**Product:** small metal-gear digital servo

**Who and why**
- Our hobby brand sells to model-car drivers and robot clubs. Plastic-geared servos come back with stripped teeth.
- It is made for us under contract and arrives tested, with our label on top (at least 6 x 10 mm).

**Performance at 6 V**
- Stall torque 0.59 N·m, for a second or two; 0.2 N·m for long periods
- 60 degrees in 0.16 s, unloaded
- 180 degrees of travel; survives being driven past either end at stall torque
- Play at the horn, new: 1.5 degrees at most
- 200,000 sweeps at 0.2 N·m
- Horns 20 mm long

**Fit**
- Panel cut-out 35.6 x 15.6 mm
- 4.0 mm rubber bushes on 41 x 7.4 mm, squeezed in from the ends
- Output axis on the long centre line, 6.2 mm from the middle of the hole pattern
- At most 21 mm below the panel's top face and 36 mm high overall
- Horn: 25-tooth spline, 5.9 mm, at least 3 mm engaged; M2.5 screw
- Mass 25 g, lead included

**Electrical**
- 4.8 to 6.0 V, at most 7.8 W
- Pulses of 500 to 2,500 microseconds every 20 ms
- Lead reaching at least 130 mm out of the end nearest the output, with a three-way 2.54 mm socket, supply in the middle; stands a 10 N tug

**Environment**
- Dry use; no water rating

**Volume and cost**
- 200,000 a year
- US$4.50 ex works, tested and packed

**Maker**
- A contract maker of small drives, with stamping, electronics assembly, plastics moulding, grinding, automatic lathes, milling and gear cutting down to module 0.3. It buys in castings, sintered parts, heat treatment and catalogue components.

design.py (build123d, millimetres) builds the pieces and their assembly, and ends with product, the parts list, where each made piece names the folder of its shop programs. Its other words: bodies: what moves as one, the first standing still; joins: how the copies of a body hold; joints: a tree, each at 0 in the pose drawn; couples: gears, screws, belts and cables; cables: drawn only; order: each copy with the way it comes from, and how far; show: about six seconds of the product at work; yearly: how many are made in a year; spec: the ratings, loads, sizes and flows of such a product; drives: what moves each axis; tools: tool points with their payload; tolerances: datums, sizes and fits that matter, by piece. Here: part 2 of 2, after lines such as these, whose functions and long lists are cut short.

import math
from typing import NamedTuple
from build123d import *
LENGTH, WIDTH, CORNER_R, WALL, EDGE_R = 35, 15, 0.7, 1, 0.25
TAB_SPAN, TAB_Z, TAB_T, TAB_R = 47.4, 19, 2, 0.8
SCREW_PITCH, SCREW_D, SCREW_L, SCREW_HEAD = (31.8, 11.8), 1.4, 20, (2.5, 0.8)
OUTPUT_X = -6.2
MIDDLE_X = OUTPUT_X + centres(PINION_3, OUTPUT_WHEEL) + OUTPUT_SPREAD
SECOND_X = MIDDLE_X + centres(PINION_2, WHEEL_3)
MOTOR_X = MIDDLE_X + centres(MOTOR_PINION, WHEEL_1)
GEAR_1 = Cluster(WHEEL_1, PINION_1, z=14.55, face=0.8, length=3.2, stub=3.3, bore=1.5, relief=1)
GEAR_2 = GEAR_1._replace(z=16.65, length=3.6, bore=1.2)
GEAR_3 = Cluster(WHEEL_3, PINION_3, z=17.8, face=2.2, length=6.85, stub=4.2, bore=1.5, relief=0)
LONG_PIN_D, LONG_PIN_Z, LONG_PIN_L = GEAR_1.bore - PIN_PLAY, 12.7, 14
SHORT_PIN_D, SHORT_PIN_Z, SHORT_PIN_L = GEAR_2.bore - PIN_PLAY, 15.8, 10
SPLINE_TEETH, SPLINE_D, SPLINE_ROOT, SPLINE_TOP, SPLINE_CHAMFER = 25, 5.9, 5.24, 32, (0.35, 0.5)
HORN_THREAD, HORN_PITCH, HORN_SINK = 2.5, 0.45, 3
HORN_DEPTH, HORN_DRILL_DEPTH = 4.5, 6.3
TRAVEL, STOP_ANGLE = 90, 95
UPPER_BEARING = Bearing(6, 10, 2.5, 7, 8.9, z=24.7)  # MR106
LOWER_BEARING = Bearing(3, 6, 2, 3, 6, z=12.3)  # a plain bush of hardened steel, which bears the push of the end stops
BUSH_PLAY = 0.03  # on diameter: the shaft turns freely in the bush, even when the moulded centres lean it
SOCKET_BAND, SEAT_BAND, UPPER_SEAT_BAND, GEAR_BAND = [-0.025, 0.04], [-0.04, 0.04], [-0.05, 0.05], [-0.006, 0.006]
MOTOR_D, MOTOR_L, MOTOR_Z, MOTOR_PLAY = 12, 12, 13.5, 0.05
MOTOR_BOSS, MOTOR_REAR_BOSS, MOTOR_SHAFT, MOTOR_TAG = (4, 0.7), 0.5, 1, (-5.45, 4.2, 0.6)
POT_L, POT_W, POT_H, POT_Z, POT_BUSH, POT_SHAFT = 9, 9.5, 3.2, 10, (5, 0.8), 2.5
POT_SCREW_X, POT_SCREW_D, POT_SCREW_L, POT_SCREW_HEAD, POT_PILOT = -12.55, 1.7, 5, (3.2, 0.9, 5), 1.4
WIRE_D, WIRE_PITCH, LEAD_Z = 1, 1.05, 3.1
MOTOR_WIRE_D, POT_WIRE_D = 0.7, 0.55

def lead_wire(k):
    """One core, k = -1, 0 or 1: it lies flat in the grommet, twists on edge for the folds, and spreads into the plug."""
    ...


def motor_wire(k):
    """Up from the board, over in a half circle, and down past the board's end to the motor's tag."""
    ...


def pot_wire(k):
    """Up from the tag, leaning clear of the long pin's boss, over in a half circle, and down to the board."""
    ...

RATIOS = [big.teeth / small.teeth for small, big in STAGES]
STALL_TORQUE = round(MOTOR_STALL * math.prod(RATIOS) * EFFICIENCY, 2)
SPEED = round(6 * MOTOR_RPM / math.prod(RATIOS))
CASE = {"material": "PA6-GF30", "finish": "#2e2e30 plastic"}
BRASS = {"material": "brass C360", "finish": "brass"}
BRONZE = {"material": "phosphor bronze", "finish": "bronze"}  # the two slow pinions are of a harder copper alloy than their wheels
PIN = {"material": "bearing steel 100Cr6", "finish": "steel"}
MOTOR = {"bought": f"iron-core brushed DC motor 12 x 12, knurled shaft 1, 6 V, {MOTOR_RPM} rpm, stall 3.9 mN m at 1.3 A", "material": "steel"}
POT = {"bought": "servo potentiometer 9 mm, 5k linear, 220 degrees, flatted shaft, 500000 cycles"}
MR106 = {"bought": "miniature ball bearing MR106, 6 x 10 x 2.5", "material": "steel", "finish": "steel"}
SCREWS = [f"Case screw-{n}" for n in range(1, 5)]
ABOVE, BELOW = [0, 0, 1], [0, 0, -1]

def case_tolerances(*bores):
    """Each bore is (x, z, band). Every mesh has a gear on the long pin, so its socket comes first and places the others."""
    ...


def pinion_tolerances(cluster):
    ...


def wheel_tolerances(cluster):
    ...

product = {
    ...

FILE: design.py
    "pieces": {
        "Top case": {"folder": "top_case", **CASE},
        "Middle case": {"folder": "middle_case", **CASE},
        "Bottom cover": {"folder": "bottom_cover", **CASE},
        "Label": {"folder": "label", "material": "PET", "finish": "#141012 plastic"},
        "Output gear": {"folder": "output_gear", **BRASS,
                        "threads": [{"male": False, "d": HORN_THREAD, "pitch": HORN_PITCH, "from": [0, 0, SPLINE_TOP], "to": [0, 0, SPLINE_TOP - HORN_DEPTH]}]},
        "First wheel": {"folder": "first_wheel", **BRASS},
        "First pinion": {"folder": "first_pinion", **BRASS},
        "Second wheel": {"folder": "first_wheel", **BRASS},  # the same part as the first
        "Second pinion": {"folder": "second_pinion", **BRONZE},
        "Third wheel": {"folder": "third_wheel", **BRASS},
        "Third pinion": {"folder": "third_pinion", **BRONZE},
        "Motor pinion": {"folder": "motor_pinion", **BRASS},
        "Long pin": {"folder": "long_pin", **PIN},
        "Short pin": {"folder": "short_pin", **PIN},
        "Lower bush": {"folder": "lower_bush", **PIN},
        "Board": {"folder": "board", "material": "FR4", "finish": "green plastic"},  # the green is solder mask
        "Insulator": {"folder": "insulator", "material": "foam", "finish": "#3a3a3a rubber"},
        "Grommet": {"folder": "grommet", "material": "TPE", "finish": "black rubber"},
        "Motor can": {**MOTOR, "finish": "zinc steel", "grams": 4.6},
        "Motor rotor": {**MOTOR, "finish": "steel", "grams": 1.6},
        "Potentiometer": {**POT, "material": "PBT-GF30", "finish": "black plastic", "grams": 0.6},
        "Potentiometer shaft": {**POT, "material": "acetal (POM)", "finish": "white plastic", "grams": 0.05},
        "Upper inner ring": {**MR106, "grams": 0.2},
        "Upper outer ring": {**MR106, "grams": 0.4},
        "Stop pin": {"bought": "hardened dowel pin 1.5 m6 x 8, steel, ISO 8734", "material": "steel", "finish": "steel", "grams": 0.11},
        "Case screw": {"bought": "thread-forming screw for plastics 1.4 x 20, pan head, cross recess", "material": "steel", "finish": "blackened steel", "grams": 0.25,
                       "threads": [{"male": True, "d": SCREW_D, "pitch": -0.45, "from": [0, 0, -SCREW_L + 7], "to": [0, 0, -SCREW_L]}]},
        "Clamp screw": {"bought": "thread-forming screw for plastics 1.7 x 5, flanged pan head, cross recess", "material": "steel", "finish": "zinc steel", "grams": 0.17,
                        "threads": [{"male": True, "d": POT_SCREW_D, "pitch": -0.6, "from": [0, 0, 0], "to": [0, 0, -POT_SCREW_L]}]},
        "Plug": {"bought": "servo lead with plug, 3 ways at 2.54, keyed, 6 V 3 A, 26 AWG, 150 long", "material": "PA6", "finish": "black plastic", "grams": 1.5},
    },
    "bodies": {
        "case": ["Middle case-1"],
        "output": ["Output gear-1", "Stop pin-1", "Upper inner ring-1", "Potentiometer shaft-1"],  # the potentiometer's shaft is keyed by its pinched blade
        "third gear": ["Third wheel-1", "Third pinion-1"],
        "second gear": ["Second wheel-1", "Second pinion-1"],
        "first gear": ["First wheel-1", "First pinion-1"],
        "rotor": ["Motor rotor-1", "Motor pinion-1"],
    },
    "joins": [
        ["First pinion-1", "First wheel-1", "press"],
        ["Second pinion-1", "Second wheel-1", "press"],
        ["Third pinion-1", "Third wheel-1", "press"],
        ["Motor rotor-1", "Motor pinion-1", "press"],
        ["Stop pin-1", "Output gear-1", "press"],
        ["Long pin-1", "Top case-1", "press"],
        ["Short pin-1", "Top case-1", "press"],
        ["Long pin-1", "Middle case-1", "press"],
        ["Short pin-1", "Middle case-1", "press"],
        # The upper outer ring and the lower bush sit on crush ribs, and the output gear's collar and shoulder keep them in their seats
        ["Upper outer ring-1", "Top case-1", "press"],
        ["Lower bush-1", "Middle case-1", "press"],
        ["Motor can-1", "Middle case-1", "press"],
        # Pad and label are self-adhesive
        ["Insulator-1", "Potentiometer-1", "glue"],
        ["Label-1", "Top case-1", "glue"],
    ],
    "joints": [
        {"name": "output", "type": "hinge", "on": "case", "moves": "output", "at": [OUTPUT_X, 0, UPPER_BEARING.z], "axis": ABOVE, "range": [-TRAVEL, TRAVEL]},
        {"name": "third gear", "type": "hinge", "on": "case", "moves": "third gear", "at": [MIDDLE_X, 0, GEAR_3.z + GEAR_3.length / 2], "axis": ABOVE},
        {"name": "second gear", "type": "hinge", "on": "case", "moves": "second gear", "at": [SECOND_X, 0, GEAR_2.z + GEAR_2.length / 2], "axis": ABOVE},
        {"name": "first gear", "type": "hinge", "on": "case", "moves": "first gear", "at": [MIDDLE_X, 0, GEAR_1.z + GEAR_1.length / 2], "axis": ABOVE},
        {"name": "rotor", "type": "hinge", "on": "case", "moves": "rotor", "at": [MOTOR_X, 0, MOTOR_Z], "axis": ABOVE},
    ],
    "couples": [
        {"follows": "third gear", "drive": "output", "ratio": -RATIOS[3], "between": ["Third pinion-1", "Output gear-1"]},
        {"follows": "second gear", "drive": "third gear", "ratio": -RATIOS[2], "between": ["Second pinion-1", "Third wheel-1"]},
        {"follows": "first gear", "drive": "second gear", "ratio": -RATIOS[1], "between": ["First pinion-1", "Second wheel-1"]},
        {"follows": "rotor", "drive": "first gear", "ratio": -RATIOS[0], "between": ["Motor pinion-1", "First wheel-1"]},
    ],
    "drives": [{"joint": "output", "by": ["Motor can-1", "Motor rotor-1"], "rated": round(STALL_TORQUE / 3, 2), "peak": STALL_TORQUE, "speed": SPEED, "brake": False}],
    "tools": [{"on": "Output gear-1", "at": [OUTPUT_X, 0, SPLINE_TOP], "payload_kg": 1}],
    # Supply: 4.8 to 6 V from the receiver, 1.3 A at stall, by the red and brown cores to J1; it feeds the MOSFET bridge Q1 to Q4 (4 A).
    # Cut-out: between J1 and the bridge, the timed comparator U3 opens the switch Q5 once more than 0.65 A has flowed for 3 s.
    # It works without U1, and Q5 stays open until the supply is taken away. U1's watchdog restarts a hung program with the bridge off.
    # The bridge drives either way, coasts or brakes; its halves lock each other out, and its gate networks make the dead time.
    # Logic: 3.3 V, 10 mA, from the regulator U2, for the potentiometer and the controller U1.
    # U1's program (position loop, braking in the dead band, cut-back in a lasting stall) is not part of this design
    # Command: pulses of 500 to 2500 microseconds by the orange core to J1, and through R1 to U1.
    # Motor: from the bridge by J2 and two wires. Potentiometer: 3.3 V, wiper and ground by J3 and three wires.
    # There is no holding brake and no stop button: the drive stops when the supply is taken away.
    # Each wire is drawn as far as its pad; its stripped end is soldered in the pad's hole
    "cables": [
        *({"d": WIRE_D, "finish": colour, "through": lead_wire(k)} for k, colour in ((-1, "#5a3420 plastic"), (0, "red plastic"), (1, "orange plastic"))),
        *({"d": MOTOR_WIRE_D, "finish": colour, "through": motor_wire(k)} for k, colour in ((-1, "red plastic"), (1, "black plastic"))),
        *({"d": POT_WIRE_D, "finish": colour, "through": pot_wire(k)} for k, colour in ((-1, "green plastic"), (0, "yellow plastic"), (1, "red plastic"))),
    ],
    "order": [
        {"group": "first gear", "steps": [{"put": ["First wheel-1"]}, {"put": ["First pinion-1"], "from": ABOVE, "travel": 5}]},
        {"group": "second gear", "steps": [{"put": ["Second wheel-1"]}, {"put": ["Second pinion-1"], "from": ABOVE, "travel": 5}]},
        {"group": "third gear", "steps": [{"put": ["Third wheel-1"]}, {"put": ["Third pinion-1"], "from": ABOVE, "travel": 5}]},
        {"group": "motor", "steps": [{"put": ["Motor can-1", "Motor rotor-1"]}, {"put": ["Motor pinion-1"], "from": ABOVE, "travel": 5}]},
        {"group": "output", "steps": [{"put": ["Output gear-1"]}, {"put": ["Stop pin-1"], "from": BELOW, "travel": 15}]},
        {"group": "middle", "steps": [{"put": ["Middle case-1"]}, {"put": ["Lower bush-1"], "from": ABOVE, "travel": 12}]},
        # The top case lies roof down in a nest, and all goes in from the open side; it is turned over only for the label
        {"put": ["Top case-1"]},
        {"put": ["Upper inner ring-1", "Upper outer ring-1"], "from": BELOW, "travel": 12},
        {"put": ["Long pin-1", "Short pin-1"], "from": BELOW, "travel": 12},
        {"put": ["@output"], "from": BELOW, "travel": 20},
        {"put": ["@third gear"], "from": BELOW, "travel": 15},
        {"put": ["@second gear"], "from": BELOW, "travel": 12},
        {"put": ["@first gear"], "from": BELOW, "travel": 12},
        {"put": ["@middle"], "from": BELOW, "travel": 12},
        # Motor, potentiometer and lead are soldered to the board beforehand; the board hangs aside on its loops until the clamp screw is in
        {"put": ["@motor"], "from": BELOW, "travel": 18},
        {"put": ["Potentiometer-1", "Potentiometer shaft-1"], "from": BELOW, "travel": 14},
        {"put": ["Clamp screw-1"], "from": BELOW, "travel": 12},
        {"put": ["Insulator-1"], "from": BELOW, "travel": 8},
        {"put": ["Board-1"], "from": BELOW, "travel": 6},
        {"put": ["Grommet-1"], "from": BELOW, "travel": 6},
        {"put": ["Plug-1"], "from": ABOVE, "travel": 6},  # lead and grommet are already on the board, and come in with it
        {"put": ["Bottom cover-1"], "from": BELOW, "travel": 6},
        {"put": SCREWS, "from": BELOW, "travel": SCREW_L + 2},
        {"put": ["Label-1"], "from": ABOVE, "travel": 6},
    ],
    "show": [{"move": {"output": TRAVEL}, "seconds": 1.2}, {"move": {"output": -TRAVEL}, "seconds": 2}, {"move": {"output": TRAVEL / 2}, "seconds": 1.6},
             {"move": {"output": 0}, "seconds": 1.2}],
    "tolerances": {
        "Top case": case_tolerances((MIDDLE_X, LONG_PIN_Z + LONG_PIN_L - WALL, SOCKET_BAND), (OUTPUT_X, UPPER_BEARING.z + UPPER_BEARING.width / 2, UPPER_SEAT_BAND),
                                    (SECOND_X, SHORT_PIN_Z + SHORT_PIN_L - WALL, SOCKET_BAND)),
        "Middle case": case_tolerances((MIDDLE_X, LONG_PIN_Z + WALL, SOCKET_BAND), (OUTPUT_X, LOWER_BEARING.z + LOWER_BEARING.width / 2, SEAT_BAND),
                                       (SECOND_X, SHORT_PIN_Z + WALL / 2, SOCKET_BAND), (MOTOR_X, MOTOR_Z + MOTOR_BOSS[1], SEAT_BAND), (OUTPUT_X, POT_Z + POT_BUSH[1], SEAT_BAND)),
        "First pinion": pinion_tolerances(GEAR_1),
        "Second pinion": pinion_tolerances(GEAR_2),
        "Third pinion": pinion_tolerances(GEAR_3),
        "First wheel": wheel_tolerances(GEAR_1),
        "Second wheel": wheel_tolerances(GEAR_2),
        "Third wheel": wheel_tolerances(GEAR_3),
        "Output gear": {"features": [{"at": [0, 0, LOWER_BEARING.z + LOWER_BEARING.width / 2], "d": LOWER_BEARING.bore - BUSH_PLAY, "size": GEAR_BAND}]},
        "Lower bush": {"features": [{"at": [0, 0, LOWER_BEARING.width / 2], "d": d, "size": GEAR_BAND} for d in (LOWER_BEARING.bore, LOWER_BEARING.outside)]},
    },
    "spec": {"size": [TAB_SPAN, None, SPLINE_TOP], "grams": 25, "volts": 6, "watts": 7.8,
             "mates": [["Output gear-1", "M2.5"]],
             "loads": [{"joint": "output", "newton_metres": STALL_TORQUE}]},
}
